We sell a range of 180 mm battle robots to children of four and up, and want a battery-driven one that walks, lights up and speaks.
We plan to sell 200,000 a year.

1. It stands 180 mm tall, like the rest of the range. It must go upright into our present box, 135 mm wide, 95 mm deep and 190 mm high inside, with the legs wherever they stopped.
2. It weighs no more than 250 g with its cells.
3. It walks forward on two legs over a smooth hard floor at 30 mm/s or more. The knees must be seen to bend.
4. It runs on two AAA cells (3 V, each up to 10.5 mm by 44.5 mm) and walks for 1.5 hours on a set. The cells can be reached only with a tool, and changing them must leave no loose screw.
5. The visor and chest light up and the robot speaks. It can be set to off, play or shop demonstration. In demonstration, one press of a button on its front starts a short run.
6. The right fist takes the range's 4 g sword, which needs a socket of 4.4 by 6.6 mm. The left hand is a drill blade, whose tip and edges must give when they hit someone.
7. The arms turn all the way round by hand and stay where they are put.
8. Holding the legs still while it runs must do no harm.
9. It withstands a 30 N thumb on the button, and a 90 N pull on the head and on the blade, as in the EN 71-1 tension test. At an ankle it withstands 90 N along the leg, 25 N sideways and 40 N fore and aft.
10. The ex-works cost aim is 5 euros, without cells and box.

The designer's answer:

**Both feet stay on the floor**

The soles are 36.6 mm wide and their centres 50.4 mm apart, so each inner edge is 6.9 mm from the middle of the toy. If one foot lifted clear, the weight would hang 6.9 mm outside the other sole and the robot would fall inward. Soles that reached past the middle would collide as they pass.

So the robot shuffles. The foot going forward runs on a roller under its heel, while the other lies flat and grips with a soft toe pad. Ratchet wheels under stiff legs would also work, but the knees must bend, and a bending knee can do the switching itself.

**A knee that lifts the toe**

Each end of one crankshaft carries a double eccentric, the two half a turn apart. Its disc, with 2.0 mm throw, swings the thigh from a slot 13.8 mm below the hip. Its pin, with 2.4 mm throw, works in a fork above the knee. The knee moves 33.8 × 2.0 / 13.8 = 4.9 mm each way and the ankle about 10 mm.

A strut runs from a fixed rod to the heel. When the knee bends, the ankle rises while the strut holds the heel down, so the toe tips up by an estimated 3°. The pad's centre is 39 mm ahead of the roller and rises 39 × tan 3° = 2 mm.

Ankle pin, heel pin and strut rod each have 0.1 mm of play. Over the 12.5 mm between ankle and heel that makes 1.4°, nearly half the lift. A small spring behind each ankle keeps the pins on one side of their play.

**One motor and 102 to 1**

At the 250 g limit, a foot that grips with the full weight needs 2.45 N × 10 mm = 25 mN m at the crank. Two motors would cost more and let the legs drift out of step. One 130-size motor gives 0.8 mN m at 7,000 rpm. Four gear stages of 101.7 to 1, each 89% efficient, make that 51 mN m at 69 rpm. With about 35 mm per turn the robot walks at 40 mm/s.

A single worm stage would need a 102-tooth wheel, 51 mm across at module 0.5, in a torso 48 mm deep. Three spur stages would need wheels of about 42 teeth, 21 mm across. With four, the largest is 16.5 mm.

A motor laid crosswise between the thighs would take 34.5 mm with its shaft, while the gear case there is 14.6 mm wide. The motor therefore stands upright in the chest and drives a crown gear. The other gears lie behind the hips.

**When a child holds the legs**

The last wheel turns loose on the crankshaft and drives it through 45° face teeth under a spring. The spring gives 13 N at a mean radius of 3.6 mm, or 47 mN m before friction. With greased teeth I expect slip at 65 to 80 mN m, above the 51 mN m the motor is rated to give and below its stall, estimated at 155 mN m.

**The hip takes the worst of a sideways pull**

25 N sideways at the ankle acts 76.7 mm below the hip. On a 4 mm steel axle that is 25 × 76.7 / 6.28 = 305 MPa, which drawn C45, with a yield above 500 MPa, carries. A 3 mm axle would see 723 MPa and bend. One axle runs through the gear case and both thighs, and a clip at each end keeps the thighs on.

**Cells, board and button share the torso**

The cells lie across the back. Upright beside the motor they would need 44.5 mm of height, but the chest keeps its full width for only about 21 mm. A screw closes the battery door. It threads into a brass insert and stays captive in the door behind a washer.

The sound board stands behind the chest, with the button's switch on it. A prop on the gear case ends 0.3 mm behind the board, so a 30 N press doesn't bend it far.

A slide switch breaks the plus side and selects the mode. The voice chip has its own diode and a 220 µF reservoir, so that the motor's start doesn't reset it. All leads stay inside the torso, neck and head, and none crosses a moving joint. Supply, motor, lamp and speaker each have a different keyed plug.

**Pulling on the head, blade and arms**

The neck ends in a flange trapped between the torso halves. 90 N over about 38 mm of edge, 1.1 mm thick, is 2 MPa in shear.

The blade is soft PVC, since hard ABS fins would not give. A soft flange alone could pull out of the wrist, so a tongue behind it is pinned by a screw boss. If the tongue took all 90 N, its 14.4 mm² beside the hole would see 6 MPa.

Each arm turns on an acetal peg with a squeezed rubber ring. A 17 g arm with its weight 40 mm out needs about 7 mN m to stay up. I estimate 30 to 80 mN m of friction.

**Moulds that open straight**

At 200,000 a year, all the plastic pieces are injection moulded. Shells are ABS halves with 1.7 mm walls and 2° draft, split so that the sword socket and the trapped flanges lie in the parting. The socket's floors are 4.4 mm apart and 6.6 mm wide, and its sides open to 6.8 mm at the parting. If it were 6.6 mm wide at the parting instead, draft and 0.3 mm corner chamfers would leave 5.8 mm at the floors, too little for the sword. Only the torso rear, sole and blade need slides. Gears, links, struts, eccentrics and rollers are acetal, which runs well in greased plain holes; ball bearings would not fit the cost aim. Shafts are made from drawn steel or are standard pins. Battery contacts are stamped and springs coiled. Motor, speaker, switches, lamp, plugs and screws are bought.

**Order of assembly and service**

1. Build the crankshaft with its clutch, and each foot with its link and strut.
2. Load the right half of the gear case, grease it and close it. Press on the eccentrics.
3. Hang the thighs and feet, then close the shins.
4. Close the arms and the head.
5. Fit button, speaker and board in the torso front, and battery contacts and slide switch in the back.
6. Lay drive, head and arms in the torso front, plug in the leads and screw on the back. Put in the cells and close the door.

Four screws open the torso again.

**Check against the brief**

1. Height 180 mm and width about 111 mm (box 190 and 135 mm): met. The feet are 67 mm long and at most about 21 mm apart fore and aft, so they need 88 mm of the box's 95 mm: met.
2. Mass: 211 g budgeted, 219 g at the upper estimate. Met on paper, to be weighed.
3. Speed: 40 mm/s calculated, to be tested. Grip changes the stride, and a foot out of pitch by 0.5° shortens it. The knees bend by up to about 8°; whether that shows enough is to be judged on a sample.
4. Run time: 1.3 W at 3 V for 1.5 hours takes 0.65 Ah, about all an alkaline AAA gives at that current. To be tested with real cells; if they fall short, the motor must draw less. Tool access and captive screw: met. Cells 44.5 mm long fit, but the door's ribs leave just 10.5 mm for their thickness and must be lowered.
5. Visor lamp, speaker and mode switch: provided. The chest lamp, voice chip and demonstration's short run are not in the model yet. The chip's hold-up at motor start is to be tested.
6. Sword socket: 4.4 by 6.6 mm at its narrowest: met. The fit and hold are to be tested with a sword. Softness of the blade: to be tested.
7. The arms have no stops, but the left one passes the thigh with less than 1 mm to spare and its peg has some play. The arm must sit further out if that play, still to be worked out, closes the gap. Free turning and holding friction: to be tested.
8. Blocked legs: to be tested. A nearly dry clutch may not slip until 115 mN m, so the grease matters. Below 3 × 115 / 155 = 2.2 V the motor would stall first; its heating then needs a sum before release.
9. Loads: to be tested. Hips and knees have no hard stops, so the linkage takes every pull. At the end of a swing, 40 N fore and aft puts about 40 × 63.5 / 20.5 × 33.7 / 13.8 = 303 N on the thigh's ABS slot, whose strength must be worked out before release.
10. Cost: not costed; pieces, moulds and assembly must be priced against the 5 euros. The single motor, plain bearings, few slides and one eccentric for both sides serve it.

Two weak spots remain. Play at hip and knee lets each leg rock by about 0.5°. The spur gears' contact ratio is only 1.35, and about 1.1 once the load has taken up all play.

design.py (build123d, millimetres) builds the pieces and their assembly, and ends with product, the parts list, where each made piece names the folder of its shop programs. Its other words: bodies: what moves as one, the first standing still; joins: how the copies of a body hold; joints: a tree, each at 0 in the pose drawn; stops: copies that meet at the end of a range; loops: pins that close a linkage; couples: gears, screws, belts and cables; followers: pushed along until they touch; rolls: how it runs on the floor; springs: their two ends; cables: drawn only; order: each copy with the way it comes from, and how far; show: about six seconds of the product at work; along: threaded on before the wire is fixed; yearly: how many are made in a year; spec: the ratings, loads, sizes and flows of such a product; drives: what moves each axis; tools: tool points with their payload; balances: it walks, flies, swims or balances. Part 1 of 4:

FILE: design.py
"""Walking light-and-sound toy robot, 180 mm tall, on two AAA cells.

Shells are halves that stand on their parting plane and are pulled along their own Z.
Torso and head are drawn as seen from the front (X to the robot's left, Y up, Z forward).
Limbs and drive are drawn as seen from the left (X rearward, Y up, Z outward); the right limbs are their mirror images.
"""

import cmath
import math
from bisect import bisect
from functools import cache
from itertools import accumulate
from typing import NamedTuple

from build123d import *


class Form(NamedTuple):
    """A sculpted body. Each row is (place along it, from and to across it, depth on +Z, depth on -Z)."""

    rows: list
    full: float = 0.2  # 0 is an ellipse, 1 nearly square
    facet: float = 0  # a chamfered section instead, as a share of its size
    smooth: bool = True
    lean: tuple = ((2, 2), (2, 2))  # how far the first and last face lean in, on +Z and on -Z
    at: tuple = (0, 0, 0)  # origin and angle of its axis in the parting plane
    seam: tuple = (0, 0)  # the parting plane: Z at Y = 0, and its slope
    open: tuple = (False, False)  # ends that have no wall


def even(*rows):
    """Rows of a body that is as wide to one side as to the other: (place, half width, depth, depth)."""
    return [(s, -w, w, *depths) for s, w, *depths in rows]


def onward(start, length, lean):
    """The point at that distance from another, so many degrees off the vertical."""
    return (start[0] + length * math.sin(math.radians(lean)), start[1] + length * math.cos(math.radians(lean)))


# ---- Mouldings and fastenings
WALL, DRAFT, BOSS_DRAFT = 1.7, 2.0, 0.6
SCREW_D, SCREW_LONG, SCREW_CASE, PILOT_SPARE = 2.2, 6.5, 13, 0.6
PILOT_D, CLEAR_D, WELL_D, WELL_WALL, WELL_FLOOR = 1.75, 2.4, 4.7, 1.1, 1.7
BOSS_D, SPIGOT_D, SPIGOT_IN, DOWEL_D = 4.6, 3.8, 0.6, 1.8
SLIP, PLAY, RUN = 0.1, 0.1, 0.25  # on the diameter: a piece that is located, a bearing on a steel pin, plastic that runs on plastic
TIGHT, SNUG = 0.06, 0.02  # steel pressed into acetal, and into ABS
SHAFT_D = 2.0

# ---- Torso
CROTCH_X = 9.8
BAND = Form(even((125.4, 28.3, 20.4, 19), (126.4, 29.3, 21.3, 20), (147, 29.3, 21.3, 20), (148, 28.4, 20.4, 19)), smooth=False, lean=((2, 13), (2, 3)))
COLLAR = Form(even((138, 24.6, 19, 17.3), (143, 24, 18.6, 17), (147, 20.6, 15, 14.5), (150.3, 13.4, 9.8, 10)))
YOKE = Form(even((139, 26.9, 19.7, 18.2), (144, 26.8, 19.5, 18), (148.3, 25.8, 16.2, 15.6), (152, 20.8, 11.6, 11.4), (155, 14.6, 5.5, 6)))
RIBCAGE = Form(even((115.4, 20.6, 17.6, 16.5), (124, 27.2, 19.6, 18), (131, 27.2, 19.6, 18)), smooth=False, lean=((3, 2), (3, 2)))
WAIST = Form(even((99, 18.4, 15, 15.2), (108, 18.8, 15.5, 15.2), (113, 19.2, 16.6, 15.3), (122, 19.4, 18, 15.5)), full=0.35)
BELT = Form(even((86.6, 21.5, 16.9, 15.8), (94, 23, 17.6, 16.6), (104, 23.6, 17.9, 17), (110.5, 23.5, 17.7, 17), (112.8, 21.8, 16.4, 15.6)), full=0.5)
CROTCH = Form(even((72.2, 7.8, 11, 11), (74.8, CROTCH_X, 12.6, 12.4), (89.4, CROTCH_X, 16.4, 14.8), (93, CROTCH_X, 16.6, 15)), facet=0.17, smooth=False, lean=((1, 1), (1, 1)))
RUMP = CROTCH._replace(rows=[*CROTCH.rows[:2], *even((78, CROTCH_X, 13, 13), (85.6, CROTCH_X, 20.2, 20.2), (87.6, CROTCH_X, 20.2, 20.2), (113, CROTCH_X, 20.2, 20.2))])  # houses the gears
NECK_V = [(8.8, 142.4), (15, 157)]  # the edge of each shoulder plate
BELT_TOP = [(0, 104.8), (16, 109.3), (21.5, 114)]
BELT_LEG = [(27, 107), (23.6, 105.3), (18.5, 101), (13, 93), (9.5, 88.6), (9.5, 85)]
BELT_DRAFT = 3
BREAST_GROOVE = [(1.3, 129), (1.3, 140.8), (3.2, 143), (3.2, 146)]
BREAST_GROOVE_DEEP = 1.2
BADGE_FRAME = [(-26.2, 141.8), (-14.3, 140), (-14.3, 129.4), (-26.2, 129.4)]
BADGE_FRAME_DEEP = 0.6  # under the straight part of the band
BADGE_PLATE = [(-25.5, 140.6), (-16, 139), (-15.4, 138.3), (-15.4, 131.3), (-16, 130.6), (-25.5, 130.6)]
BADGE_BARS, BADGE_DOME, BADGE_DOME_R = (132.3, 135, 137.7), (-18.1, 134.8, 14.3), 3.5
BADGE_ARC = [(-20.6, 138.1), (-21.7, 136.8), (-22.1, 134.9), (-21.7, 133), (-20.6, 131.6), (-21.5, 131.3), (-22.5, 132.8), (-22.9, 134.9), (-22.5, 137), (-21.5, 138.5)]
SOUND_AT, SOUND_PITCH, SOUND_D, SOUND_RIM_D = (18.2, 133.9), (5.9, 6.7), 3.0, 4.2
YOKE_PANEL = [(12.4, 144.9), (16.9, 151.6), (20.8, 149.9), (24, 147), (19, 145.3)]
YOKE_INLAY = [(14.2, 145.7), (17.2, 150.1), (19.8, 148.8), (21.6, 147), (18.6, 146.1)]
YOKE_RIB = [(17.2, 152.1), (17.5, 152.7), (21.3, 151), (24.6, 148.2), (24.2, 147.7), (21, 150.4)]
RIB_PLATE = [(11.6, 123.4), (24, 123.4), (18.4, 116.6), (10.2, 116.6), (11.6, 120)]
RIB_SLOTS, RIB_SLOT_Y = (15.3, 17.8), 120
BELLY = [(0, 107.4), (5.4, 110.6), (8, 115.2)]
VENT_FRAME = [(5.4, 108), (7, 112.2), (11.6, 114), (14.8, 111.2)]
VENT_AT, VENT_SLOTS, VENT_SLOT_W = (10, 111.2, 19), [(-3.2, 2.8, -0.9), (-2.7, 2.5, 0.1), (-2.3, 2, 1.1)], 0.5  # louvres: from, to, across
BELT_BEAD = [(7.6, 104.8), (14.8, 107.4), (14.8, 108), (7.6, 105.4)]
BUCKLE_WING = [(7, 98), (15.8, 103.2), (16.1, 105.4), (14.8, 106.6), (7, 103.9)]
BUCKLE = [(0, 101.4), (5, 102.8), (5, 91.6), (2.6, 89.6), (0, 89.1)]
BUCKLE_BAR_X, BUCKLE_BAR_Y, BUCKLE_BAR_D, BUCKLE_FACE = 6.1, (89.2, 104), 3.0, 19.2
TORSO_SCREWS = [(16.3, 150.6), (15.9, 107.6)]  # each side
SHOULDER_Y, SHOULDER_PAD_X, SHOULDER_STEP_X, SHOULDER_FACE_X = 137.5, 25.4, 27.3, 29.6
WIRE_SHELF, WIRE_FENCE = (10.6, 115, 116), (-22.9, -22, 128.6, 142.6, 4)  # keep the slack of the leads off hips, seam and shoulder
NECK_W, NECK_FLANGE_W, NECK_Y = 11.0, 14.0, (147.2, 148.4, 150.5)  # flange from and to, neck ring

# ---- Chest ring and button
RING_Y, RING, RING_SEAT, RING_FACE = 122.6, (9.6, 8.3), 19.9, 22.7
RING_WINDOW, RING_PEG_X, RING_PEG_D = (6.2, 7.0), 8.1, 1.5
BUTTON, BUTTON_CROWN, BUTTON_TRAVEL, BUTTON_FLANGE = (5.4, 4.2), 24.2, 0.8, 1.2
BUTTON_FLOAT = 0.4  # between its flange and the ring, so that it never holds the switch pressed

# ---- Battery pack and mode switch
BAY_Y, BAY, BAY_FLOOR, BAY_WALL, PACK_FACE = 135.5, (48, 22), 11.5, 1.4, 23.9
PACK = [(10.2, 107.6), (12.4, 109.8), (12.4, 114.8), (26.2, 122.6), (26.2, 147), (24.6, 148.6)]
CELL_D, CELL_L, CELL_PITCH = 10.3, 44.3, 10.8
DOOR_T, DOOR_FLOOR, DOOR_SCREW, DOOR_EAR_W, DOOR_CUP, DOOR_TAB_X, DOOR_TAB_W = 1.5, 1.2, (0, 119.8), 8.4, (6.8, 1.6), 7.0, 4.5
# The door's screw is captive behind a push-on washer. It slides back 4.1 on its waist, clear of the brass insert that it grips by 3.4.
DOOR_THREAD, SCREW_DOOR, DOOR_WAIST, DOOR_WAIST_D, RETAINER = 2.0, 9, 5.6, 1.5, (4.5, 0.3)
INSERT_D, INSERT_L, INSERT_DEEP, INSERT_BOSS_D = 3.0, 4, 4.0, 6.2
INSERT_WEB_W = 4.6  # joins the insert's boss to the wall of the bay
CONTACT_T, CONTACT_W, CONTACT_H = 0.3, 6.0, 9.2
POLE_GUARD = 0.5  # shoulders this proud of the plus contact let only the pip of a cell (0.8 at least) reach it
TAG_W, TAG_L, TAG_SLOT, TAG_BEND, TAG_HOLE, TAG_EYE = 3.2, 4.2, 1.0, 0.3, 1.0, 1.6
# The spring's end coil bears on the flat of the minus pole, which is 4.3 across at least in IEC 60086-2 LR03.
CELL_SPRING = dict(wire=0.35, outer=3.5, active_coils=4, free_length=6.4, fitted_length=round(BAY[0] - 2 * CONTACT_T - CELL_L, 1))
SWITCH_Y, SWITCH_FACE, SWITCH_EARS, SWITCH_BODY, SWITCH_THROW, SWITCH_KNOB = 112.4, 16.3, 15.0, (10.2, 4.6, 3.8), 2.0, 2.4

# ---- Board and speaker
BOARD = [(-9.4, 116), (6.4, 116), (6.4, 143), (-21.2, 143), (-21.2, 128), (-18.4, 127.6), (-18.4, 124.4)]
BOARD_BACK, BOARD_T, BOARD_SCREWS = 11.3, 1.2, [(-9, 130), (3.2, 138.6)]
CHEST_LAMP = (0, 128)
WIRE_D, WIRE_BEND = 0.7, 2.5  # 30 AWG
SOCKETS = {  # on the back of the board, no two alike: place, ways, pitch, body (long, wide, high), height with its plug, series
    "Supply": ((-18.4, 138.8), 3, 2.0, (7.9, 4.5, 6.0), 8.0, "PH 2.0 mm, 2 A"),
    "Motor": ((-18.4, 130.9), 2, 2.0, (5.9, 4.5, 6.0), 8.0, "PH 2.0 mm, 2 A"),
    "Lamp": ((-13.4, 140), 2, 1.5, (4.5, 3.5, 4.5), 5.6, "ZH 1.5 mm, 1 A"),
    "Speaker": ((-13.4, 134.4), 2, 1.25, (4.25, 3.2, 4.2), 5.7, "PicoBlade 1.25 mm, 1 A"),
}
TACT_W, TACT_H, TACT_STEM_D, TACT_STEM_H = 6.0, 3.4, 2.6, 2.6
SPEAKER_AT, SPEAKER_TURN, SPEAKER_D = (16.2, 134.4, 12.7), 32, 20.0

# ---- Head
HELMET = Form(even((151.5, 7.9, 8.2, 7.8), (154, 9.3, 10.3, 9.6), (160, 10.8, 11.7, 11.4), (165, 11.3, 12.4, 12), (170, 10.8, 11.8, 11.6), (174.4, 10, 9.9, 10), (178, 8.4, 6.6, 7)), full=0.15)
ROOF, ROOF_DRAFT = [(15, 140), (15, 171.7), (2, 178.6)], 6
CREST = Form(even((164.7, 9, 13.6, 12.6), (170, 8.6, 13.2, 12.6), (175, 8, 11.4, 11), (177.6, 7.2, 9.2, 9), (180, 6.2, 5.2, 5.2)), full=0.5)
CREST_FRONT = [(2.3, 164), (4.9, 176.6), (3.7, 181)]
CREST_GROOVE = [(0.7, 169.8), (1.3, 169.8), (1.9, 176.6), (1.2, 176.6)]
EARS = Form(even((153.6, 9.5, 3.4, 3.4), (159, 11.7, 5.2, 5.2), (167.2, 12.8, 5.6, 5.6), (168.6, 11.7, 4.6, 4.6)), full=0.7, smooth=False)
EYE = [(5.6, 161.6), (7, 162.8), (7, 164.4)]
MOUTH = [(3.2, 152.2), (5.4, 153), (5.4, 159.7)]
MOUTH_PITCH, MOUTH_SLOT, MOUTH_Y = 1.8, (4.4, 0.9), 155.7
CHEEK = [(5.2, 153), (7.3, 153.4), (8.5, 158.6), (6.6, 160.5), (5.2, 160.2)]
CHEEK_SLOTS = (154.6, 156.2, 157.8)
NECK_RING_D, HEAD_SCREW, HEAD_DOWEL = 17.4, (0, 171.4), (5.2, 156.4)
LAMP_D, EYE_LAMP, EYE_LAMP_Z, VISOR_LEG_X = 3.0, (0, 163), 3.9, 5.2

# ---- Arms
PEG_D, PEG_FLANGE, PEG_KEY, PEG_END, HUB_D, HUB_END = 8.0, (12.0, 1.3), (6.0, 4.6), 33.0, 9.0, 34.4
FRICTION_CORD, FRICTION_SQUEEZE = 1.5, 0.25
ARM_SEAM = (48.1, -0.06)
DRUM_HUB_R, DRUM_END = 10.8, 52.8
DRUM = {1: [(13.4, 35), (13.1, 45.8), (10.2, DRUM_END)], -1: [(DRUM_HUB_R, SHOULDER_FACE_X), (11, 31.2), (12.9, 31.5), (13.4, 45)]}  # (radius, z) of each half
DRUM_STRAP, DRUM_STRAP_Y = {1: [(15.1, 35), (14.8, 44.7), (14.2, 45.3)], -1: [(14.2, 31), (14.8, 31.6), (15.1, 45)]}, 146.5
DRUM_BELLOWS = (23.8, 30.4)  # a step between the hub and the drum
CAP_D, CAP_H, CAP_SPIGOT_D = 12.6, 2.8, 8.0
UPPER_ARM = Form(even((109, 7, 7.1, 7.1), (129, 7.7, 7.8, 7.8)), full=0, seam=ARM_SEAM)
UPPER_ARM_GROOVE_Y = 120.6
ELBOW, WRIST = (0, 114.5, -25), -24.5
FOREARM = Form(even((WRIST, 11.9, 11.7, 11.7), (-12, 10, 9.8, 10.3), (2, 8.3, 7.6, 9.1)), facet=0.52, smooth=False, at=ELBOW, seam=ARM_SEAM)
ELBOW_PLATE = Form(even((-6, 5.4, 7.9, 9.1), (6.4, 4.2, 7.5, 8.8)), facet=0.3, smooth=False, at=ELBOW, seam=ARM_SEAM)
FOREARM_ROLLERS = [(-7.6, -3.6, 6, 3.6), (-9.4, -15.6, 5.4, 3.2)]  # across, along, diameter, half width
FOREARM_BLOCKS = [([(-8, -7), (-10.3, -7.6), (-10.8, -12.4), (-9, -13)], 2.4), ([(-10, -18), (-12, -18.6), (-12.6, -23), (-10.6, -23.4)], 3.6)]
FOREARM_SCREWS, FOREARM_EYELETS, FOREARM_RIBS = (-4.6, -16), (10.8, 11.8), (-12.5, -14.5, -16.5, -18.5)
FOREARM_PANEL = [(-7.2, -10.6), (7.2, -10.6), (8.4, -21.4), (-8.4, -21.4)]
BLADE_NECK_D, BLADE_FLANGE_D, BLADE_FLANGE_Y, BLADE_BORE_D, BLADE_SKEW = 16.0, 18.2, (2.35, 3.6), 11.6, 3
BLADE_TONGUE = (11, 2.4, 4.4)  # wide, thick, and how far it runs on past the screw boss that pins it
BLADE_CUFF = [(10.9, 0), (11.2, -3.8), (10.7, -4.3), (10, -7), (8, -10.4), (3, -13.6)]
BLADE_FIN = [(9.6, -6.4), (10.5, -10.6), (9, -13.3), (9.8, -15.6), (9, -19), (7.2, -20.9), (7.7, -23.6), (6.8, -26.8), (4.9, -28.6), (5.1, -30.8), (2.8, -35), (0.9, -36.8)]
BLADE_FIN_T = (4.0, 1.1)  # at the core, and 12 from it

FIST_SEAM = (52.1, -0.09)
PAULDRON = Form(even((130, 9.8, 13.2, 7.8), (133.6, 12.4, 14.8, 8.7), (140, 13.6, 15.8, 8.3), (146, 12.8, 15.6, 7.6), (149.6, 10.8, 14.4, 6.9)), full=0.35, lean=((26, 16), (2, 6)), seam=FIST_SEAM)
DELTOID = Form(even((122.6, 4.6, 9, 4.6), (127, 7, 12.8, 4.6), (137, 8.2, 14.5, 4.6), (147, 8.2, 14, 4.6), (152.5, 6.6, 11, 4.4), (156.2, 4.2, 6.6, 3.6)), full=0.55, seam=FIST_SEAM)
SHOULDER_FIN = Form(even((143, 10.8, 11.2, 6.4), (153.6, 9, 7.8, 6), (157.3, 5.6, 5, 4.6)), facet=0.36, smooth=False, seam=FIST_SEAM)
BICEPS = Form(even((-27, 7.8, 7.5, 7.6), (-13, 8.7, 9, 8.6), (-1, 9.8, 10.7, 8.3)), full=0.05, at=(0, SHOULDER_Y, -7), seam=FIST_SEAM)
BICEPS_GROOVE, BICEPS_SCREW = -12.6, -18.5
FIST_ELBOW, FIST_WRIST = (-2.6, 108.8, -69), -24.0
GAUNTLET = Form(even((FIST_WRIST, 8.4, 8.2, 7.6), (-19, 8.8, 8.6, 7.8), (-2, 9.4, 9.8, 8), (8.5, 7, 8.6, 7)), facet=0.33, smooth=False, at=FIST_ELBOW, seam=FIST_SEAM)
GAUNTLET_SCREW, GAUNTLET_RIBS = -14.5, (-9.5, -11.6, -13.7, -15.8)
GAUNTLET_RIDGE = [(-7.5, -18.5), (-10.4, -17), (-11.6, -8.5), (-12.6, -7.5), (-12.6, -3), (-8, -1)]
GAUNTLET_PLATE = [(-5.2, 3), (5.2, 3), (5.2, -8), (3.8, -22.6), (-3.8, -22.6), (-5.2, -8)]
HAND = Form(even((-37, 7.7, 7.2, 6.3), (-34.5, 8.4, 8.2, 7.1), (-29, 8.6, 8.7, 7.4), (FIST_WRIST - 0.15, 7.2, 7, 5.9)), full=0.8, at=FIST_ELBOW, seam=FIST_SEAM)
FINGER_PITCH, FINGER_AT, FINGER = 4.2, -33.4, [(-2.25, -4.2, 4, 7.8, 7), (-1.3, -5, 4.4, 8.7, 7.9), (1.3, -5, 4.4, 8.7, 7.9), (2.25, -4.2, 4, 7.8, 7)]
WRIST_NECK, WRIST_FLANGE = 4.3, 5.7  # half widths
SOCKET_W, SOCKET_AT = 4.4, (-34.2, -27.6)  # takes the rectangular peg of the series' weapons

# ---- Leg linkage, as it stands in the right leg
CRANK, HIP, KNEE, ANKLE = (0, 84), (-4, 97.2), (-5.9, 63.5), (0, 20.5)
MODULE, STAGES = 0.5, [(9, 25), (9, 29), (9, 31), (10, 33)]  # pinion and wheel, from the motor to the crankshaft
CENTRES = [MODULE * sum(stage) / 2 for stage in STAGES]
ROD, HEEL, ROLLER = onward(CRANK, CENTRES[3], 49), (12, 17), (10, 4)  # the struts' rod is the shaft of the third gear too
CRANK_ANGLE, HIP_THROW, KNEE_THROW = 308, 2.0, 2.4
DISC_D, DISC_Z, CRANK_PIN_D, CRANK_PIN_ROOT_D, CRANK_PIN_END, CRANK_HUB = 9.6, (10.2, 13.2), 4.4, 5.8, 26.0, (5.5, 17.6)
LINK_Z, LINK_T, STRUT_Z, STRUT_T = 23.8, 2.6, 19.9, 2.2
SHIN_SCREWS, SHIN_SLOT = [(-4.6, 50), (-2.4, 34)], 0.4
STRUT_PATH, STRUT_WIDTHS = [ROD, (7.6, 81), (0.2, 72.8), (0.1, 58), (6.2, 31), HEEL], [4.6, 3.8, 4.6, 5.2, 4.4, 4.4]
ROD_D = 2.5
LINK_W, LINK_WEB, TINE_W = 4.4, [(2.2, 21), (3, 28), (3, 54), (1.8, 58), (1.8, 68), (3, 74)], (4.0, 1.8)  # the web stiffens the knee; tines at root and tip
LINK_FLANGE = ([(0.6, 21), (2.1, 28), (2.1, 53)], 1.5, 4.0)  # path, width and height: it stiffens the ankle sideways
# A steel pin, tight in the link's hub, turns in both walls of the thigh and ends in the two ears of the shin.
KNEE_PIN_D, KNEE_PIN_L, KNEE_HUB, KNEE_PAD, KNEE_FLOAT = 3.0, 16, (5.4, 8.0), 6.45, 0.1
# A spring behind each ankle lifts the toe with 19 to 30 mNm, so that the pins stay on one side of their play and the toe follows the crank.
ANKLE_SPRING = dict(wire=0.5, outer=4.8, active_coils=8, free_length=14.8, fitted_length=10.0)
ANKLE_SPRING_AT, SPRING_PEG_H, SPUR_T = (2.6, 9, -20), 2.0, 2.8  # its seat on the sole, and its lean
ANKLE_STOP, CROSS_RIB = [(-1.9, 20), (-5.8, 13), (-4.2, 12.4), (1, 19)], (-1, 0.4, 14)  # a tail on the link meets this rib 4 degrees past its travel
# One steel axle runs through the gearbox and turns in both halves of each thigh, which an E-clip keeps on.
HIP_AXLE_D, HIP_AXLE_L, HIP_WAIST_D, HIP_BOSS_D, HIP_SHOULDER_Z, HIP_LAND_END, HIP_HUB_END = 4.0, 47, 4.5, 7.2, 9.9, 15, 20.1
HIP_CLIP, HIP_GROOVE = (3.2, 7.0, 0.6), (20.2, 20.85)  # DIN 6799: groove, outside, thickness

# ---- Leg shells
LEG_SEAM = (26.3, -0.066)
THIGH = Form([(68.6, -11, 10.2, 8.8, 9.4), (73, -11.7, 11.8, 9.6, 10.4), (82, -12.6, 13.6, 10.3, 10.4), (91, -12, 14.2, 9.3, 9.9), (97, -10.6, 11.8, 6.8, 9.5), (102.3, -8.6, 4.6, 3, 9.2)], full=0.55, seam=LEG_SEAM)
KNUCKLE = Form([(58.2, -10.2, 9.9, 6.3, 6.3), (63.5, -11.5, 10, 6.4, 6.4), (73.5, -10.8, 10, 6.6, 6.6)], full=0.8, seam=LEG_SEAM, open=(True, False))
THIGH_ARMOUR = [(-16, 92.6), (16, 90.6), (16, 70.4), (-5.6, 70.4), (-7.6, 76), (-10.6, 80), (-16, 81.2)]
THIGH_PADS = [[(-8.6, 84), (-8.4, 89.6), (-5.6, 89.6), (-5.6, 84)], [(-8.4, 78.6), (-8.6, 82.4), (-5.6, 82.4), (-5.6, 78.6)]]
THIGH_PORT = [(-8.8, 85.4), (-8.6, 89.4), (-6.6, 91.4), (-3.8, 89.4), (-3.8, 85.4), (-6.4, 83.4)]  # a rimmed recess on the outer side
THIGH_SCREWS = [((2.2, 94.2), 20.4), ((7.6, 72), 22.4)]  # each with the level at which its boss and well meet
THIGH_POST_D, THIGH_POST_ROOM = 4.1, 4.5  # the bosses above the seam, and their room in the outer half
THIGH_WEB, HIP_WEB, THIGH_WEB_W = [(4.3, 91.2), (5.7, 94.3)], (-0.9, 95.7), 2.2  # join the upper well to the strut's guide and to the hip's boss
SHIN = Form([(26.6, -10.6, 15.5, 13, 13), (34, -10.6, 13.8, 12.2, 12.2), (44, -10.8, 13.6, 10.6, 10.6), (54, -11.6, 13.6, 9.2, 9.2), (64, -12, 12.8, 8.7, 8.7)], full=0.55, seam=LEG_SEAM, open=(True, True))
CALF = Form([(32.4, -3, 12.8, 11.2, 11.2), (37.6, -5.6, 15, 14.4, 14.4), (44, -6.4, 15.8, 14.3, 14.3), (52, -5.6, 15.4, 12.4, 12.4), (58, -2.6, 14, 10, 10)], full=0.6, seam=LEG_SEAM)
CALF_WINDOWS = [[(-3.2, 39.4), (-3.2, 44.2), (0.4, 44.2), (0.4, 39.4)], [(-0.4, 47.6), (-0.4, 52), (2.6, 52), (2.6, 47.6)]]
GUARD = Form([(35, -13, -3, 4.6, 4.6), (44, -14.8, -1, 7.4, 7.4), (54, -16.2, 0, 8.8, 8.8), (63, -16.4, -1, 7.9, 7.9), (69.6, -15.6, -3, 6.6, 6.6), (71.5, -14.8, -4, 5.8, 5.8)], full=0.5, seam=LEG_SEAM)
TONGUE = Form([(36, -14, -9, 2.8, 2.8), (42, -15.2, -9, 4.1, 4.1), (49, -16.4, -9, 4.1, 4.1), (55, -17, -9, 2.9, 2.9)], facet=0.35, seam=LEG_SEAM)
KNEE_CUT = [(-11.9, 75), (-11.9, 60.8), (-1, 60.8), (4, 62.6), (20, 62.2), (20, 75)]
KNEE_BOSS_D, KNEE_BOSS_Z = 9.0, (7.1, 8.6)
CUFF_AT = (*ANKLE, -45)
CUFF = Form(even((-10.8, 22, 18, 18), (2.2, 22.1, 16, 16)), full=0.38, smooth=False, at=CUFF_AT, seam=LEG_SEAM, open=(True, False))
CUFF_END, CUFF_STRAP, ANKLE_ROOM = 4.6, (5.4, 22.5), 14.2
CUFF_PLATE, CUFF_STUD_D = [(-4.6, 1.4), (3.7, 1.4), (3.7, -9.8), (-4.6, -9.8)], 2.6
CUFF_STUDS, CUFF_SLOTS = [(u, s) for u in (-2.9, 2) for s in (-0.3, -8.1)], (-1.6, -3.6, -5.6, -7.6)

# ---- Feet
FOOT_X = 25.2
SOLE = [(0, -39.2), (5, -39.1), (10, -38.5), (14.2, -34.6), (17.4, -23), (18.3, -8), (18, 7), (17.6, 15), (16.9, 21), (14.4, 25.6), (8.6, 27.4), (0, 27.8)]
SOLE_Z, SOLE_RIM = (1.2, 3.2, 5.0), 1.3
HEEL_RISE = (14.6, 1.0)  # from behind the roller the sole slopes up, to clear the floor while the toe is lifted
TREADS, TREAD = range(-23, 4, 5), (2.2, 0.5)
FOOT_TOP, FOOT_LEAN = 24.4, 4.95
FOOT_SIDE = [(-38.6, 0), (-34.2, 11.4), (-22, 17.2), (-17.4, 18.6), (-14.2, 21.4), (-9.6, FOOT_TOP), (5, FOOT_TOP), (19.6, 20.6), (27.8, 0)]
TOE_FACET = [(7.4, -34.2, 11.4), (10.6, -37.4, 3.2), (12, -23.6, 16.4)]
TOE_CAP = [(3.7, -27.6), (11.8, -23.4), (21, -26), (21, -8)]  # its rear edge, and the instep behind it
INSTEP = Form(even((-33, 17.4, 9.2), (-23, 18.4, 11.6), (-17, 19.4, 14.2), (-12, 21, 19.8), (-2, 25, 32)), full=0.4, seam=(SOLE_Z[1], 0))
TOE_PANEL = [(3.2, -29.6), (5.2, -33.4)]
INSTEP_W, INSTEP_Y, INSTEP_SLOT = 7.0, (-28, -16), (2, -23.6, 4.4, 0.9)
FOOT_HATCH = (17, -8.8, 14.8)
FOOT_SCREWS, FOOT_BOSS_Z = [(0, -19.4), (0, 18)], 5.6
LUG, LUG_X = [(-6.4, 2), (-3, 22.5), (2.6, 22.5), (13.2, 19.4), (14.4, 17.6), (15.6, 2)], (8.3, 10)
ROLLER_D, ROLLER_W, FOOT_PIN_L = 8.0, 15.2, 20
AXLE_NOTCH_W, AXLE_NOTCH_X = 2.4, (15, 21)  # the roller's axle goes in through a notch in the sole's rim
PAD, PAD_Y, PAD_FLANGE, PAD_POCKET, PAD_RIB_X = (18, 8), -29, (1.4, 1.2), (14, 4, 2.0), 4.5  # it goes in from inside the foot

# ---- Gearbox
SHIFT, THINNED, WHEEL_TOP, ROOT_GAP = 0.3, (0.02, 0.08), 0.6, 0.2  # backlash comes off pinion and wheel in mm; the others are in modules
RATIO = math.prod(wheel / pinion for pinion, wheel in STAGES)
MOTOR_RPM, MOTOR_TORQUE, MESH_YIELD = 7000, 0.0008, 0.89
CROWN = (0, 106.4)
CASE_Z, CASE_WALL, THRUST_Z, GEAR_END = 7.3, 1.2, 5.7, 5.55
CASE = [(-4.2, 74.2), (4.2, 74.2), (17.8, 86.9), (17.8, 104), (11.7, 110.1), (9, 110.2), (9, 120), (-9, 120), (-9, 100), (-10.1, 94), (-10.1, 80.1)]
CASE_SCREWS = [(-7.8, 92.2), (6.8, 115.2), (-6.8, 115.2)]
JOURNAL_D, CRANK_BOSS_D, CASE_PEG, CASE_RIB_X = 5.0, 7.2, (3.6, 11.6), (9.8, 11.0)
MOTOR_SIZE, MOTOR_BOSS_D, MOTOR_SHAFT_L, MOTOR_RISE, CRADLE_TOP, CRADLE_OPEN = (20, 15, 25), 6.0, 9.5, 13.5, 138, 7.6  # a 130-size can
BOARD_PROP = [(-8.4, RING_Y - 5), (0.3 - BOARD_BACK, RING_Y - 2.5), (0.3 - BOARD_BACK, RING_Y + 2.5), (-8.4, RING_Y + 5)]
PINION_AT = (5.0, 9.0)  # above the crown's axis
CROWN_R, CROWN_Z, CROWN_END = (6.1, 7.25), (2.0, 3.05, 4.25), 5.65  # the mesh pushes its hub against the case, so it has least float there
# With greased flanks the clutch slips at 65 to 80 mNm, nearly dry at 115; the motor stalls at 155.
CLUTCH_TEETH, CLUTCH_R, CLUTCH_Z, CLUTCH_FLANK = 6, (2.6, 4.6), (0.2, 2.8, 3.3), 45
CLUTCH_SPRING = dict(wire=0.6, outer=4.9, active_coils=3, free_length=7.0, fitted_length=4.6)
GATE_NOTCH = (1.2, 0.3)  # a notch in the end of each hub keeps the stub of its gate off the case
CRANKSHAFT_L, CRANKSHAFT_D, CRANKSHAFT_AF, CRANKSHAFT_POINT = 33, 3.5, 3.0, 0.4  # round in the middle, with a hexagon at each end
ROD_L, ROD_POINT, GEAR_SHAFT_L, SHAFT_POINT = 49, 0.4, 14, 0.2

THIRD, TO_CROWN = ROD, complex(*CROWN) - complex(*ROD)
SECOND_LEAN = 90 - math.degrees(cmath.phase(TO_CROWN) - math.acos((CENTRES[2] ** 2 + abs(TO_CROWN) ** 2 - CENTRES[1] ** 2) / (2 * CENTRES[2] * abs(TO_CROWN))))
SECOND = onward(THIRD, CENTRES[2], SECOND_LEAN)
MOTOR_Y = CROWN[1] + MOTOR_RISE
CELL_Z = BAY_FLOOR + CELL_D / 2
CELL_YS = (BAY_Y - CELL_PITCH / 2, BAY_Y + CELL_PITCH / 2)
DOOR_Z = PACK_FACE - DOOR_T
DOOR_SEAT = DOOR_CUP[1] - DOOR_Z
INSERT_END = DOOR_SEAT + INSERT_DEEP + INSERT_L
BOARD_FACE = BOARD_BACK + BOARD_T


# ================================================================ Modelling helpers
def tan(degrees):
    return math.tan(math.radians(degrees))


def level(seam, y):
    """Z of a parting plane at height y."""
    return seam[0] + seam[1] * y


def spot(at, u, s):
    """A point given across and along a slanted axis."""
    p = complex(at[0], at[1]) + complex(u, s) * cmath.rect(1, math.radians(at[2]))
    return (p.real, p.imag)


def slanted(at, points):
    return [spot(at, *p) for p in points]


def flipped(points):
    return [(-x, y) for x, y in reversed(points)]


def whole(points):
    """A symmetric outline from its one side."""
    return points + [p for p in flipped(points) if p[0]]


def pair(points):
    return [points, flipped(points)]


def oblong(x0, x1, y0, y1):
    return [(x0, y0), (x1, y0), (x1, y1), (x0, y1)]


def grown(points, by):
    """A polygon with each side moved outward."""
    p = [complex(*q) for q in points]
    way = math.copysign(1, sum((a.conjugate() * b).imag for a, b in zip(p, p[1:] + p[:1])))
    out = [-1j * way * (b - a) / abs(b - a) for a, b in zip(p, p[1:] + p[:1])]
    corners = [q + by * (m + n) / (1 + (m * n.conjugate()).real) for q, m, n in zip(p, out[-1:] + out, out)]
    return [(q.real, q.imag) for q in corners]


def flat(corners):
    return Face(Wire.make_polygon(corners))


def prism(points, z0, z1, draft=0.0):
    """A polygon drawn at z0 and carried to z1; it narrows on the way by its draft."""
    a = [Vector(*p, z0) for p in points]
    b = [Vector(*p, z1) for p in grown(points, -abs(z1 - z0) * tan(draft))]
    return Solid(Shell([flat(a), flat(b), *(flat([a[k - 1], a[k], b[k], b[k - 1]]) for k in range(len(a)))]))


def post(at, d, z0, z1, draft=BOSS_DRAFT):
    """A round boss or hole of diameter d at z0; it narrows toward z1 by its draft."""
    plane, high = Plane((*at, z0), x_dir=(0.6, 0.8, 0), z_dir=(0, 0, z1 - z0)), abs(z1 - z0)
    return Solid.make_cone(d / 2, d / 2 - high * tan(draft), high, plane) if draft else Solid.make_cylinder(d / 2, high, plane)


def oval(at, half, z0, z1, draft=DRAFT):
    less = abs(z1 - z0) * tan(draft)
    return Solid.make_loft([Wire([Edge.make_ellipse(half[0] - k, half[1] - k, Plane((*at, z)))]) for z, k in ((z0, 0), (z1, less))], True)


def slot_outline(a, b, width, steps=6):
    """The outline of a slot with round ends about a and b."""
    a, b = complex(*a), complex(*b)
    way = (b - a) / abs(b - a) * width / 2
    ends = [c + w * cmath.rect(1, math.pi * (k / steps - 0.5)) for c, w in ((b, way), (a, -way)) for k in range(steps + 1)]
    return [(p.real, p.imag) for p in ends]


def turned(profile, at=(0, 0)):
    """A solid of revolution about Z from its outline (radius, z), closed to the axis at both ends."""
    corners = [(0, profile[0][1]), *profile, (0, profile[-1][1])]
    return Solid.revolve(flat([(at[0] + 0.6 * r, at[1] + 0.8 * r, z) for r, z in corners]), 360, Axis((*at, 0), (0, 0, 1)))


def beyond(seam, side, reach=300):
    """All that lies on one side of a parting plane."""
    corners = [(-reach, y, level(seam, y)) for y in (-reach, reach)] + [(-reach, y, side * reach) for y in (reach, -reach)]
    return Solid.extrude(flat(corners), (2 * reach, 0, 0))


def along(stations, values, s, smooth):
    """A size between two rows, on a straight line or on a curve that never overshoots them."""
    s = min(max(s, stations[0]), stations[-1])
    k = min(bisect(stations, s), len(stations) - 1) - 1
    rates = [(v - u) / (b - a) for u, v, a, b in zip(values, values[1:], stations, stations[1:])]
    step = stations[k + 1] - stations[k]
    t = (s - stations[k]) / step
    if not smooth:
        return values[k] + rates[k] * step * t
    slopes = [rates[0], *(2 * p * q / (p + q) if p * q > 0 else 0 for p, q in zip(rates, rates[1:])), rates[-1]]
    return (1 + 2 * t) * (1 - t) ** 2 * values[k] + t * t * (3 - 2 * t) * values[k + 1] + t * (1 - t) * step * ((1 - t) * slopes[k] - t * slopes[k + 1])


def section(form, side, s, u0, u1, depth, lean, inset):
    """Half an outline across the body, from rim to rim, with draft at both."""
    half = (u1 - u0) / 2
    if form.facet:
        cut = max(form.facet * (min(half, depth) + inset) - 0.59 * inset, 0.3)
        side_of = [(half, 0), (half - (depth - cut) * tan(DRAFT), depth - cut), (half - cut - depth * tan(DRAFT), depth)]
    else:
        a, b, c, d, e = (p + (q - p) * form.full for p, q in zip((0.45, 0.77, 0.9, 0.29, 1.2), (0.9, 1, 1, 0.8, 1)))
        high = depth * 128 / (14 * a + 42 * c + 70 * e)
        lean_in = a * high * tan(DRAFT)
        side_of = [(half, 0), (half - lean_in, a * high), (b * (half - lean_in), c * high), (d * (half - lean_in), e * high)]
    points = []
    for u, h in side_of + flipped(side_of):
        x, y = spot(form.at, (u0 + u1) / 2 + u, s + h * lean)
        points.append(Vector(x, y, level(form.seam, y) + side * h))
    return Wire.make_polygon(points, close=False) if form.facet else Wire([Edge.make_bezier(*points)])


@cache
def lofted(form, side, inset, past):
    stations, leans = [r[0] for r in form.rows], form.lean[side < 0]
    first, last = (s + way * (-past if is_open else inset / math.cos(math.radians(a))) for s, way, is_open, a in zip((stations[0], stations[-1]), (1, -1), form.open, leans))

    def size(column, way, s):
        values, rolls = [way * r[column] for r in form.rows], [math.radians(a) for a in range(-75, 76, 15)]
        return way * (min if inset > 0 else max)(along(stations, values, s + inset * math.sin(a), form.smooth) - inset * math.cos(a) for a in rolls)

    places = [first, *(s for s in stations[1:-1] if first + 0.5 < s < last - 0.5), last]
    if form.smooth:  # sections at even steps along the skin, so that the loft doesn't bulge
        fine, count = [first + (last - first) * k / 60 for k in range(61)], 13 if len(stations) > 3 else 7
        outline = [(s, size(1, -1, s), size(2, 1, s), size(3 + (side < 0), 1, s)) for s in fine]
        run = [0, *accumulate(math.hypot(b[0] - a[0], math.dist(a[1:], b[1:]) / 1.5) for a, b in zip(outline, outline[1:]))]
        places = [along(run, fine, run[-1] * k / (count - 1), False) for k in range(count)]
    sections = []
    for s in places:
        share = (s - first) / (last - first)
        lean = (1 - share) * tan(leans[0]) - share * tan(leans[1])
        sections.append(section(form, side, s, size(1, -1, s), size(2, 1, s), size(3 + (side < 0), 1, s), lean, inset))
    skin = Shell.make_loft(sections, ruled=not form.smooth)
    chords = [Edge.make_line(w @ 0, w @ 1) for w in (sections[0], sections[-1])]
    caps = [Face(Wire([*w.edges(), chord])) for w, chord in zip((sections[0], sections[-1]), chords)]
    rim = [e for e in skin.edges() if abs((e @ 0.5).Z - level(form.seam, (e @ 0.5).Y)) < 1e-4]
    return Solid(Shell([*skin.faces(), *caps, Face(Wire(rim + chords))]))


def hull(form, side, inset=0.0, past=0.0):
    """The half of a body on that side of its parting, with its skin moved in by inset; open ends run on by past."""
    return lofted(form._replace(rows=tuple(form.rows)), side, inset, past)


def stencil(form, side, outline, draft):
    """An outline carried out through a body's skin, where it has its drawn size."""
    z, deep = level(form.seam, outline[0][1]), max(row[3 + (side < 0)] for row in form.rows)
    return prism(grown(outline, (deep + 2) * tan(draft)), z - side * 3, z + side * (deep + 4), draft)


def raised(form, side, high, *outlines):
    """Panels that stand proud of a body's skin."""
    with BuildPart() as panels:
        add([stencil(form, side, o, BOSS_DRAFT) for o in outlines])
        add(hull(form, side, -high), mode=Mode.INTERSECT)
    return panels.part


def sunk(form, side, deep, *outlines):
    """What grooves and recesses take out of a body's skin."""
    with BuildPart() as recesses:
        add([stencil(form, side, o, -BOSS_DRAFT) for o in outlines])
        add(hull(form, side, deep), mode=Mode.SUBTRACT)
    return recesses.part


def screw_seat(z, side):
    """Where a screw's head bears, in a well whose tube begins at z."""
    return z + side * WELL_FLOOR


def well_tube(at, z, side, long=24):
    return post(at, WELL_D + 2 * WELL_WALL, z, z + side * long, -BOSS_DRAFT)


def well(at, z, side, long=24):
    """The well of a screw, its hole, and the recess for the spigot of the boss that it meets."""
    seat, recess = screw_seat(z, side), z + side * SPIGOT_IN
    steps = [(SPIGOT_D + SLIP + 0.4, z - side * 0.01), (SPIGOT_D + SLIP, z + side * 0.2), (SPIGOT_D + SLIP, recess), (CLEAR_D, recess), (CLEAR_D, seat), (WELL_D, seat), (WELL_D + 2 * long * tan(BOSS_DRAFT), seat + side * long)]
    return turned([(d / 2, k) for d, k in steps], at)


def boss(at, z, side, d=BOSS_D, long=24):
    return post(at, d, z, z + side * long, -BOSS_DRAFT)


def spigot(at, z, to, d=SPIGOT_D):
    """The nose of a boss that ends at z, with a lead-in."""
    way = math.copysign(1, to - z)
    return turned([(d / 2 + abs(to - z) * tan(BOSS_DRAFT) * (abs(to - z) > 2.5), z - way * 0.5), (d / 2, to - way * 0.25), (d / 2 - 0.25, to)], at)


def pilot(at, z, to):
    return post(at, PILOT_D, z, to)


def socket(at, z, side):
    return post(at, DOWEL_D + SLIP, z - side, z + side * 3, 0)


def bore(d, z0, z1, at=(0, 0), lead=0.2):
    """A shaft's hole with a lead-in at both mouths."""
    return turned([(d / 2 + lead + 0.05, z0 - 0.05), (d / 2, z0 + lead), (d / 2, z1 - lead), (d / 2 + lead + 0.05, z1 + 0.05)], at)


def sideways(outline, x0, x1, draft=0.0):
    """An outline drawn on Y and Z, carried along X."""
    return Plane.YZ.location * prism(outline, x0, x1, draft)


def mirrored(part):
    with BuildPart() as other:
        add(part)
        mirror(about=Plane.XY, mode=Mode.REPLACE)
    return other.part


# ================================================================ Torso
FRONT, REAR = 1, -1
TORSO_BOSSES = [(way * x, y) for x, y in TORSO_SCREWS for way in (1, -1)]
SOUND_HOLES = [(SOUND_AT[0] + i * SOUND_PITCH[0] / 2, SOUND_AT[1] + j * SOUND_PITCH[1] / 2) for i in (-1, 1) for j in (-1, 1)]
RING_PEGS = [(way * RING_PEG_X, RING_Y) for way in (1, -1)]
SWITCH_SCREWS = [(way * SWITCH_EARS / 2, SWITCH_Y) for way in (1, -1)]
BAY_OUTLINE = oblong(-BAY[0] / 2, BAY[0] / 2, BAY_Y - BAY[1] / 2, BAY_Y + BAY[1] / 2)
SPEAKER_PLACE = Location(SPEAKER_AT, (0, SPEAKER_TURN, 0))


def across(y, steps):
    """Bores along X through both flanks of the torso: (diameter, x) from the inside out."""
    return [turned([(d / 2, x) for d, x in steps]).rotate(Axis.Y, turn).translate((0, y, 0)) for turn in (90, -90)]


def torso_body(side, inset=0.0):
    """The tiers of the torso as one half body: its skin, or with an inset the room inside."""
    top = [(x, y - 1.1 * inset) for x, y in BELT_TOP]
    lower = [(BELT_LEG[0][0], BELT_LEG[-1][1])] if inset else BELT_LEG  # the room is open toward the thighs
    with BuildPart() as body:
        add(hull(YOKE, side, inset))
        add(prism(grown(whole(NECK_V), inset), -side, side * 25, -DRAFT), mode=Mode.SUBTRACT)
        with BuildPart():
            add(hull(BELT, side, inset))
            add(prism(whole(top + [(BELT_LEG[0][0], top[-1][1])] + lower), -side, side * 20, BELT_DRAFT), mode=Mode.INTERSECT)
        for form in (BAND, COLLAR, RIBCAGE, WAIST, CROTCH if side == FRONT else RUMP):
            add(hull(form, side, inset))
        if side == REAR:
            add(prism(grown(whole(PACK), -inset * BAY_WALL / WALL), -2, inset - PACK_FACE, 0.8))
    return body.part


def torso_room(side):
    """The room inside a torso half, less the pads and ribs that both halves have."""
    with BuildPart() as room:
        add(torso_body(side, WALL))
        add([prism(o, -side, side * 20, -1) for o in pair(oblong(SHOULDER_PAD_X, 32, SHOULDER_Y - 7, SHOULDER_Y + 7))], mode=Mode.SUBTRACT)
        add([prism(o, -side, side * 25, -BOSS_DRAFT) for o in pair(oblong(*CASE_RIB_X, CROWN[1] - 3.1, CROWN[1] + 3.1))], mode=Mode.SUBTRACT)
        add(prism(oblong(-22, -WIRE_SHELF[0], *WIRE_SHELF[1:]), -side, side * 25, -BOSS_DRAFT), mode=Mode.SUBTRACT)
    return room.part

def torso_notches(side):
    """Half bores in the rim for shoulders, gearbox and neck. The seats of the friction rings flare at the seam, so that closing doesn't nip them."""
    ring_d = PEG_D + 2 * (FRICTION_CORD - FRICTION_SQUEEZE)
    neck = NECK_W / 2 + SLIP
    flare = [(SHOULDER_Y + y, side * z) for y, z in whole([(ring_d / 2 + 0.45, -0.3), (ring_d / 2 - 0.7, 2.4)])]
    return [
        *(sideways(flare, way * (SHOULDER_PAD_X - 0.8), way * (SHOULDER_STEP_X - 0.05)) for way in (1, -1)),
        *across(SHOULDER_Y, [(ring_d, SHOULDER_PAD_X - 1), (ring_d, SHOULDER_STEP_X), (PEG_D + RUN, SHOULDER_STEP_X + 0.05), (PEG_D + RUN, 31)]),
        *across(CRANK[1], [(CRANK_BOSS_D + SLIP, 7), (CRANK_BOSS_D + SLIP, 11)]),
        *across(CROWN[1], [(CASE_PEG[0] + SLIP, 9), (CASE_PEG[0] + SLIP, CASE_PEG[1] + 0.2)]),
        prism(oblong(-neck, neck, NECK_Y[0], NECK_Y[2] + 1), -side, side * neck, 1),
    ]


def speaker_seat():
    """An oval baffle behind the sound holes, cut off at the speaker's angle."""
    squash = math.cos(math.radians(SPEAKER_TURN))
    with BuildPart() as seat:
        add(oval(SPEAKER_AT[:2], (SPEAKER_D / 2, SPEAKER_D / 2 * squash), 5, 22, -BOSS_DRAFT).rotate(Axis((*SPEAKER_AT[:2], 0), (0, 0, 1)), 90))
        add(oval(SPEAKER_AT[:2], (SPEAKER_D / 2 - 1.1, SPEAKER_D / 2 * squash - 1.1), 4, 23, BOSS_DRAFT).rotate(Axis((*SPEAKER_AT[:2], 0), (0, 0, 1)), 90), mode=Mode.SUBTRACT)
        split(bisect_by=Plane(SPEAKER_PLACE), keep=Keep.TOP)
    return seat.part


@cache
def make_torso_front():
    ring_at = (0, RING_Y)
    with BuildPart() as shell:
        add(torso_body(FRONT))
        # chest armour: centre groove, badge, rims of the sound holes
        add(sunk(BAND._replace(rows=BAND.rows[1:3]), FRONT, BADGE_FRAME_DEEP, BADGE_FRAME), mode=Mode.SUBTRACT)
        add(raised(BAND, FRONT, -0.1, BADGE_PLATE))
        add(raised(BAND, FRONT, 0.3, *(oblong(-25.2, -22.2, y - 0.6, y + 0.6) for y in BADGE_BARS)))
        add(raised(BAND, FRONT, 0.45, BADGE_ARC))
        with Locations(BADGE_DOME):
            Sphere(BADGE_DOME_R)
        with BuildPart(mode=Mode.SUBTRACT):
            add([post(at, SOUND_RIM_D, 22, 10, BOSS_DRAFT) for at in SOUND_HOLES])
            add(hull(BAND, FRONT, 0.4), mode=Mode.SUBTRACT)
        add(prism(whole(BREAST_GROOVE), BAND.rows[1][3] - BREAST_GROOVE_DEEP, 23, -8), mode=Mode.SUBTRACT)
        # shoulder plates, flanks and belly
        add(sunk(YOKE, FRONT, 0.35, *pair(YOKE_PANEL)), mode=Mode.SUBTRACT)
        add(raised(YOKE, FRONT, 0.1, *pair(YOKE_INLAY)))
        add(raised(YOKE, FRONT, 0.35, *pair(YOKE_RIB)))
        add(raised(RIBCAGE, FRONT, 0.6, *pair(RIB_PLATE)))
        add(sunk(RIBCAGE, FRONT, -0.15, *(o for x in RIB_SLOTS for o in pair(slot_outline((x, RIB_SLOT_Y - 1.6), (x + 1, RIB_SLOT_Y + 1.6), 1.2, 2)))), mode=Mode.SUBTRACT)
        add(raised(WAIST, FRONT, 0.7, whole(BELLY), *pair(VENT_FRAME)))
        louvres = [slanted(VENT_AT, oblong(u0, u1, s - VENT_SLOT_W / 2, s + VENT_SLOT_W / 2)) for u0, u1, s in VENT_SLOTS]
        add(sunk(WAIST, FRONT, -0.3, *(o for louvre in louvres for o in pair(louvre))), mode=Mode.SUBTRACT)
        # belt buckle
        add(raised(BELT, FRONT, 0.8, *pair(BUCKLE_WING)))
        add(raised(BELT, FRONT, 0.35, *pair(BELT_BEAD)))
        with BuildPart():
            add(prism(whole(BUCKLE), 16, BUCKLE_FACE + 0.5, 4))
            for way in (1, -1):
                split(bisect_by=Plane((0, 0, BUCKLE_FACE), z_dir=(way * 0.16, 0, 1)), keep=Keep.BOTTOM)
        for way in (1, -1):
            with BuildPart() as bar:
                add(prism(oblong(way * BUCKLE_BAR_X - BUCKLE_BAR_D / 2, way * BUCKLE_BAR_X + BUCKLE_BAR_D / 2, *BUCKLE_BAR_Y), 15.8, BUCKLE_FACE, 3))
                fillet(bar.faces().sort_by(Axis.Z)[-1].edges(), 1.1)
        # seat of the chest ring
        add(oval(ring_at, (RING[0] + 0.6, RING[1] + 0.6), 15.4, RING_SEAT))
        add(oval(ring_at, (RING[0] + 1, RING[1] + 1), RING_SEAT, 24, -15), mode=Mode.SUBTRACT)
        with BuildPart(mode=Mode.SUBTRACT):
            add(torso_room(FRONT))
            add(oval(ring_at, (RING[0] + 0.2, RING[1] - 1), 12, RING_SEAT - WALL))
            add(oval(ring_at, (RING[0] + 2.4, RING[1] + 2.4), RING_SEAT - WALL, 24, -15), mode=Mode.SUBTRACT)
            add(prism(oblong(-3, 3, 132, 144), BAND.rows[1][3] - BREAST_GROOVE_DEEP - 1.4, 22, -20), mode=Mode.SUBTRACT)
            add(speaker_seat(), mode=Mode.SUBTRACT)
            add([boss(at, -1, FRONT) for at in TORSO_BOSSES] + [boss(at, BOARD_FACE, FRONT) for at in BOARD_SCREWS], mode=Mode.SUBTRACT)
        add(prism(oblong(*WIRE_FENCE[:4]), -WIRE_FENCE[4], 20, -BOSS_DRAFT) & (hull(BAND, FRONT, WALL / 2) + prism(oblong(-26, 0, 127, 144), -6, 4)))
        add([spigot(at, 0, -SPIGOT_IN) for at in TORSO_BOSSES])
        add([pilot(at, -1, 6) for at in TORSO_BOSSES] + [pilot(at, BOARD_FACE - 1, BOARD_BACK + SCREW_LONG + PILOT_SPARE) for at in BOARD_SCREWS], mode=Mode.SUBTRACT)
        add(oval(ring_at, RING_WINDOW[::-1], 14, 21, 0).rotate(Axis((*ring_at, 0), (0, 0, 1)), 90), mode=Mode.SUBTRACT)
        add([post(at, RING_PEG_D + SLIP, 17, 21, 0) for at in RING_PEGS] + [post(at, SOUND_D, 11, 22, 0) for at in SOUND_HOLES], mode=Mode.SUBTRACT)
        add(torso_notches(FRONT), mode=Mode.SUBTRACT)
    return shell.part


def door_outline(play=0.0):
    x, y0, y1, ear = BAY[0] / 2 + 0.1, BAY_Y - BAY[1] / 2 - 0.1, BAY_Y + BAY[1] / 2 + 0.1, DOOR_EAR_W / 2
    return grown(whole([(ear - 1.5, DOOR_SCREW[1] - ear), (ear, DOOR_SCREW[1] - ear + 1.5), (ear, y0), (x, y0), (x, y1)]), play)


def tab_slots():
    top = BAY_Y + BAY[1] / 2
    return [prism(o, -DOOR_Z + 1.3, -DOOR_Z - 0.25) for o in pair(oblong(DOOR_TAB_X - DOOR_TAB_W / 2 - 0.3, DOOR_TAB_X + DOOR_TAB_W / 2 + 0.3, top - 0.5, top + 3))]


def door_funnel():
    """Room for the retainer, a funnel that leads the screw's point, and the seat of the insert, which goes in from inside."""
    room, floor, guide = RETAINER[0] + RUN, RETAINER[1] + SLIP, DOOR_THREAD + RUN
    steps = [(room + 0.1, -1), (room, floor), (room - 1, floor), (guide, floor + 1.4), (guide, INSERT_DEEP), (INSERT_D, INSERT_DEEP), (INSERT_D, INSERT_DEEP + INSERT_L + 1)]
    return turned([(d / 2, DOOR_SEAT + z) for d, z in steps], DOOR_SCREW)


@cache
def make_torso_rear():
    with BuildPart() as shell:
        add(torso_body(REAR))
        chamfer(shell.faces().sort_by(Axis.Z)[0].edges(), 0.6)
        add(raised(BELT, REAR, 0.8, *pair(BUCKLE_WING)))
        with BuildPart(mode=Mode.SUBTRACT):
            add(torso_room(REAR))
            add(prism(grown(BAY_OUTLINE, BAY_WALL + 0.1), BAY_WALL - BAY_FLOOR, -PACK_FACE, -1), mode=Mode.SUBTRACT)
            add(prism(oblong(-5.4, 5.4, DOOR_SCREW[1] - 5.2, BAY_Y), DOOR_SEAT + 1.3, -PACK_FACE, -DRAFT), mode=Mode.SUBTRACT)
            add([well_tube(at, 1, REAR) for at in TORSO_BOSSES], mode=Mode.SUBTRACT)
            add([boss(at, -SWITCH_FACE, REAR, 4.2) for at in SWITCH_SCREWS], mode=Mode.SUBTRACT)
            add(post(DOOR_SCREW, INSERT_BOSS_D, INSERT_END, -PACK_FACE, -DRAFT), mode=Mode.SUBTRACT)
            add(prism(oblong(-INSERT_WEB_W / 2, INSERT_WEB_W / 2, DOOR_SCREW[1], BAY_Y), INSERT_END, -PACK_FACE, -BOSS_DRAFT), mode=Mode.SUBTRACT)
        add([well(at, 0, REAR) for at in TORSO_BOSSES], mode=Mode.SUBTRACT)
        # battery bay: door recess, rib between the cells, slots for the contacts' tags and the door's tabs
        with BuildPart(mode=Mode.SUBTRACT):
            add(prism(BAY_OUTLINE, -BAY_FLOOR, -PACK_FACE - 1, -BOSS_DRAFT))
            add(prism(door_outline(0.25), -DOOR_Z, -PACK_FACE - 1, -1))
            add(post(DOOR_SCREW, DOOR_CUP[0] + 0.4, DOOR_SEAT, -PACK_FACE, -DRAFT))
            add(prism(oblong(-16, 16, BAY_Y - 0.9, BAY_Y + 0.9), -BAY_FLOOR + 0.5, -BAY_FLOOR - 2, 8), mode=Mode.SUBTRACT)
            for way in (1, -1):
                edges = (CELL_YS[1] + way * w for w in (CONTACT_W / 2 + 0.2, CELL_PITCH / 2 - 0.2 + (way > 0)))
                add(prism(oblong(-BAY[0] / 2 - 1, CONTACT_T + POLE_GUARD + 0.06 - BAY[0] / 2, *edges), -BAY_FLOOR + 0.5, -BAY_FLOOR - CONTACT_H, BOSS_DRAFT), mode=Mode.SUBTRACT)
        add([prism(o, -9, -BAY_FLOOR - 1) for y in CELL_YS for o in pair(oblong(BAY[0] / 2 - TAG_SLOT, BAY[0] / 2, y - TAG_W / 2 - SLIP, y + TAG_W / 2 + SLIP))], mode=Mode.SUBTRACT)
        add(tab_slots(), mode=Mode.SUBTRACT)
        add([door_funnel(), *(pilot(at, -SWITCH_FACE + 1, 0.4 - SWITCH_FACE - SCREW_LONG - PILOT_SPARE) for at in SWITCH_SCREWS)], mode=Mode.SUBTRACT)
        reach = SWITCH_KNOB / 2 + SWITCH_THROW + 0.45
        add(prism(oblong(-reach, reach, SWITCH_Y - 1.6, SWITCH_Y + 1.6), -DOOR_Z + 0.5, -PACK_FACE - 1, -DRAFT), mode=Mode.SUBTRACT)
        add(torso_notches(REAR), mode=Mode.SUBTRACT)
    return shell.part


@cache
def make_battery_door():
    top = BAY_Y + BAY[1] / 2
    with BuildPart() as door:
        add(prism(door_outline(), -DOOR_Z, -PACK_FACE, DRAFT))
        for o in pair(oblong(DOOR_TAB_X - DOOR_TAB_W / 2, DOOR_TAB_X + DOOR_TAB_W / 2, top - 1.6, top + 1.2)):
            add(prism(o, -DOOR_Z - 0.1, -DOOR_Z + 1, DRAFT))
        add([prism(oblong(-15, 15, y - 0.6, y + 0.6), -DOOR_Z - 0.1, -CELL_Z - CELL_D / 2 - 0.2, 10) for y in CELL_YS])
        add([prism(oblong(-14, 14, BAY_Y + k - 0.8, BAY_Y + k + 0.8), -PACK_FACE + 0.1, -PACK_FACE - 0.5, 20) for k in (-6, -2, 2, 6)])
        add(post(DOOR_SCREW, DOOR_CUP[0], DOOR_SEAT, -DOOR_Z - 0.1, -DRAFT))
        add(post(DOOR_SCREW, WELL_D - 0.2, DOOR_SEAT - DOOR_FLOOR, -PACK_FACE - 1, -DRAFT), mode=Mode.SUBTRACT)
        add(post(DOOR_SCREW, DOOR_THREAD + RUN, DOOR_SEAT + 1, -PACK_FACE, 0), mode=Mode.SUBTRACT)
    return door.part


@cache
def make_chest_ring(staked=True):
    at, back, head_d, head_h = (0, RING_Y), RING_SEAT - WALL, 2.6, 0.6
    window = (BUTTON[0] + RUN, BUTTON[1] + RUN)
    with BuildPart() as bezel:
        add(Solid.make_loft([Wire([Edge.make_ellipse(RING[0] - k, RING[1] - k, Plane((*at, z)))]) for k, z in ((0, RING_SEAT), (0.15, RING_FACE - 1.3), (2.6, RING_FACE))], True))
        for turn in (45, 135, 225, 315):
            for k in (-0.8, 0.8):
                add(prism(slanted((*at, turn), oblong(6.3, 8.2, k - 0.4, k + 0.4)), RING_SEAT + 0.5, RING_FACE + 0.1, 3))
        add(oval(at, window, RING_SEAT - 1, RING_FACE + 1, BOSS_DRAFT), mode=Mode.SUBTRACT)
        for peg in RING_PEGS:
            add(post(peg, RING_PEG_D, RING_SEAT + 0.5, back if staked else back - head_h * (head_d / RING_PEG_D) ** 2, 0))
            if staked:
                add(post(peg, head_d, back, back - head_h, 0))
    return bezel.part


@cache
def make_button():
    at, flange, stem_top = (0, RING_Y), RING_SEAT - BUTTON_FLOAT - BUTTON_FLANGE, BOARD_FACE + TACT_H + TACT_STEM_H
    with BuildPart() as button:
        crown = [(1, RING_FACE), (0.9, RING_FACE + 0.6), (0.62, BUTTON_CROWN - 0.35), (0.2, BUTTON_CROWN)]
        add(Solid.make_loft([Wire([Edge.make_ellipse(BUTTON[0] * k, BUTTON[1] * k, Plane((*at, z)))]) for k, z in crown]))
        add(oval(at, BUTTON, RING_FACE, flange, -BOSS_DRAFT))
        add(oval(at, (BUTTON[0] + 0.4, BUTTON[1] + 1.3), flange, flange + BUTTON_FLANGE))
        add(oval(at, (BUTTON[0] - 1.2, BUTTON[1] - 1.2), flange - 1, RING_FACE - 0.6), mode=Mode.SUBTRACT)
        add(post(at, TACT_STEM_D + 1.8, stem_top, RING_FACE, -BOSS_DRAFT))
        add(post(at, 1.6, stem_top - 1, RING_FACE - 0.6, 1), mode=Mode.SUBTRACT)
    return button.part
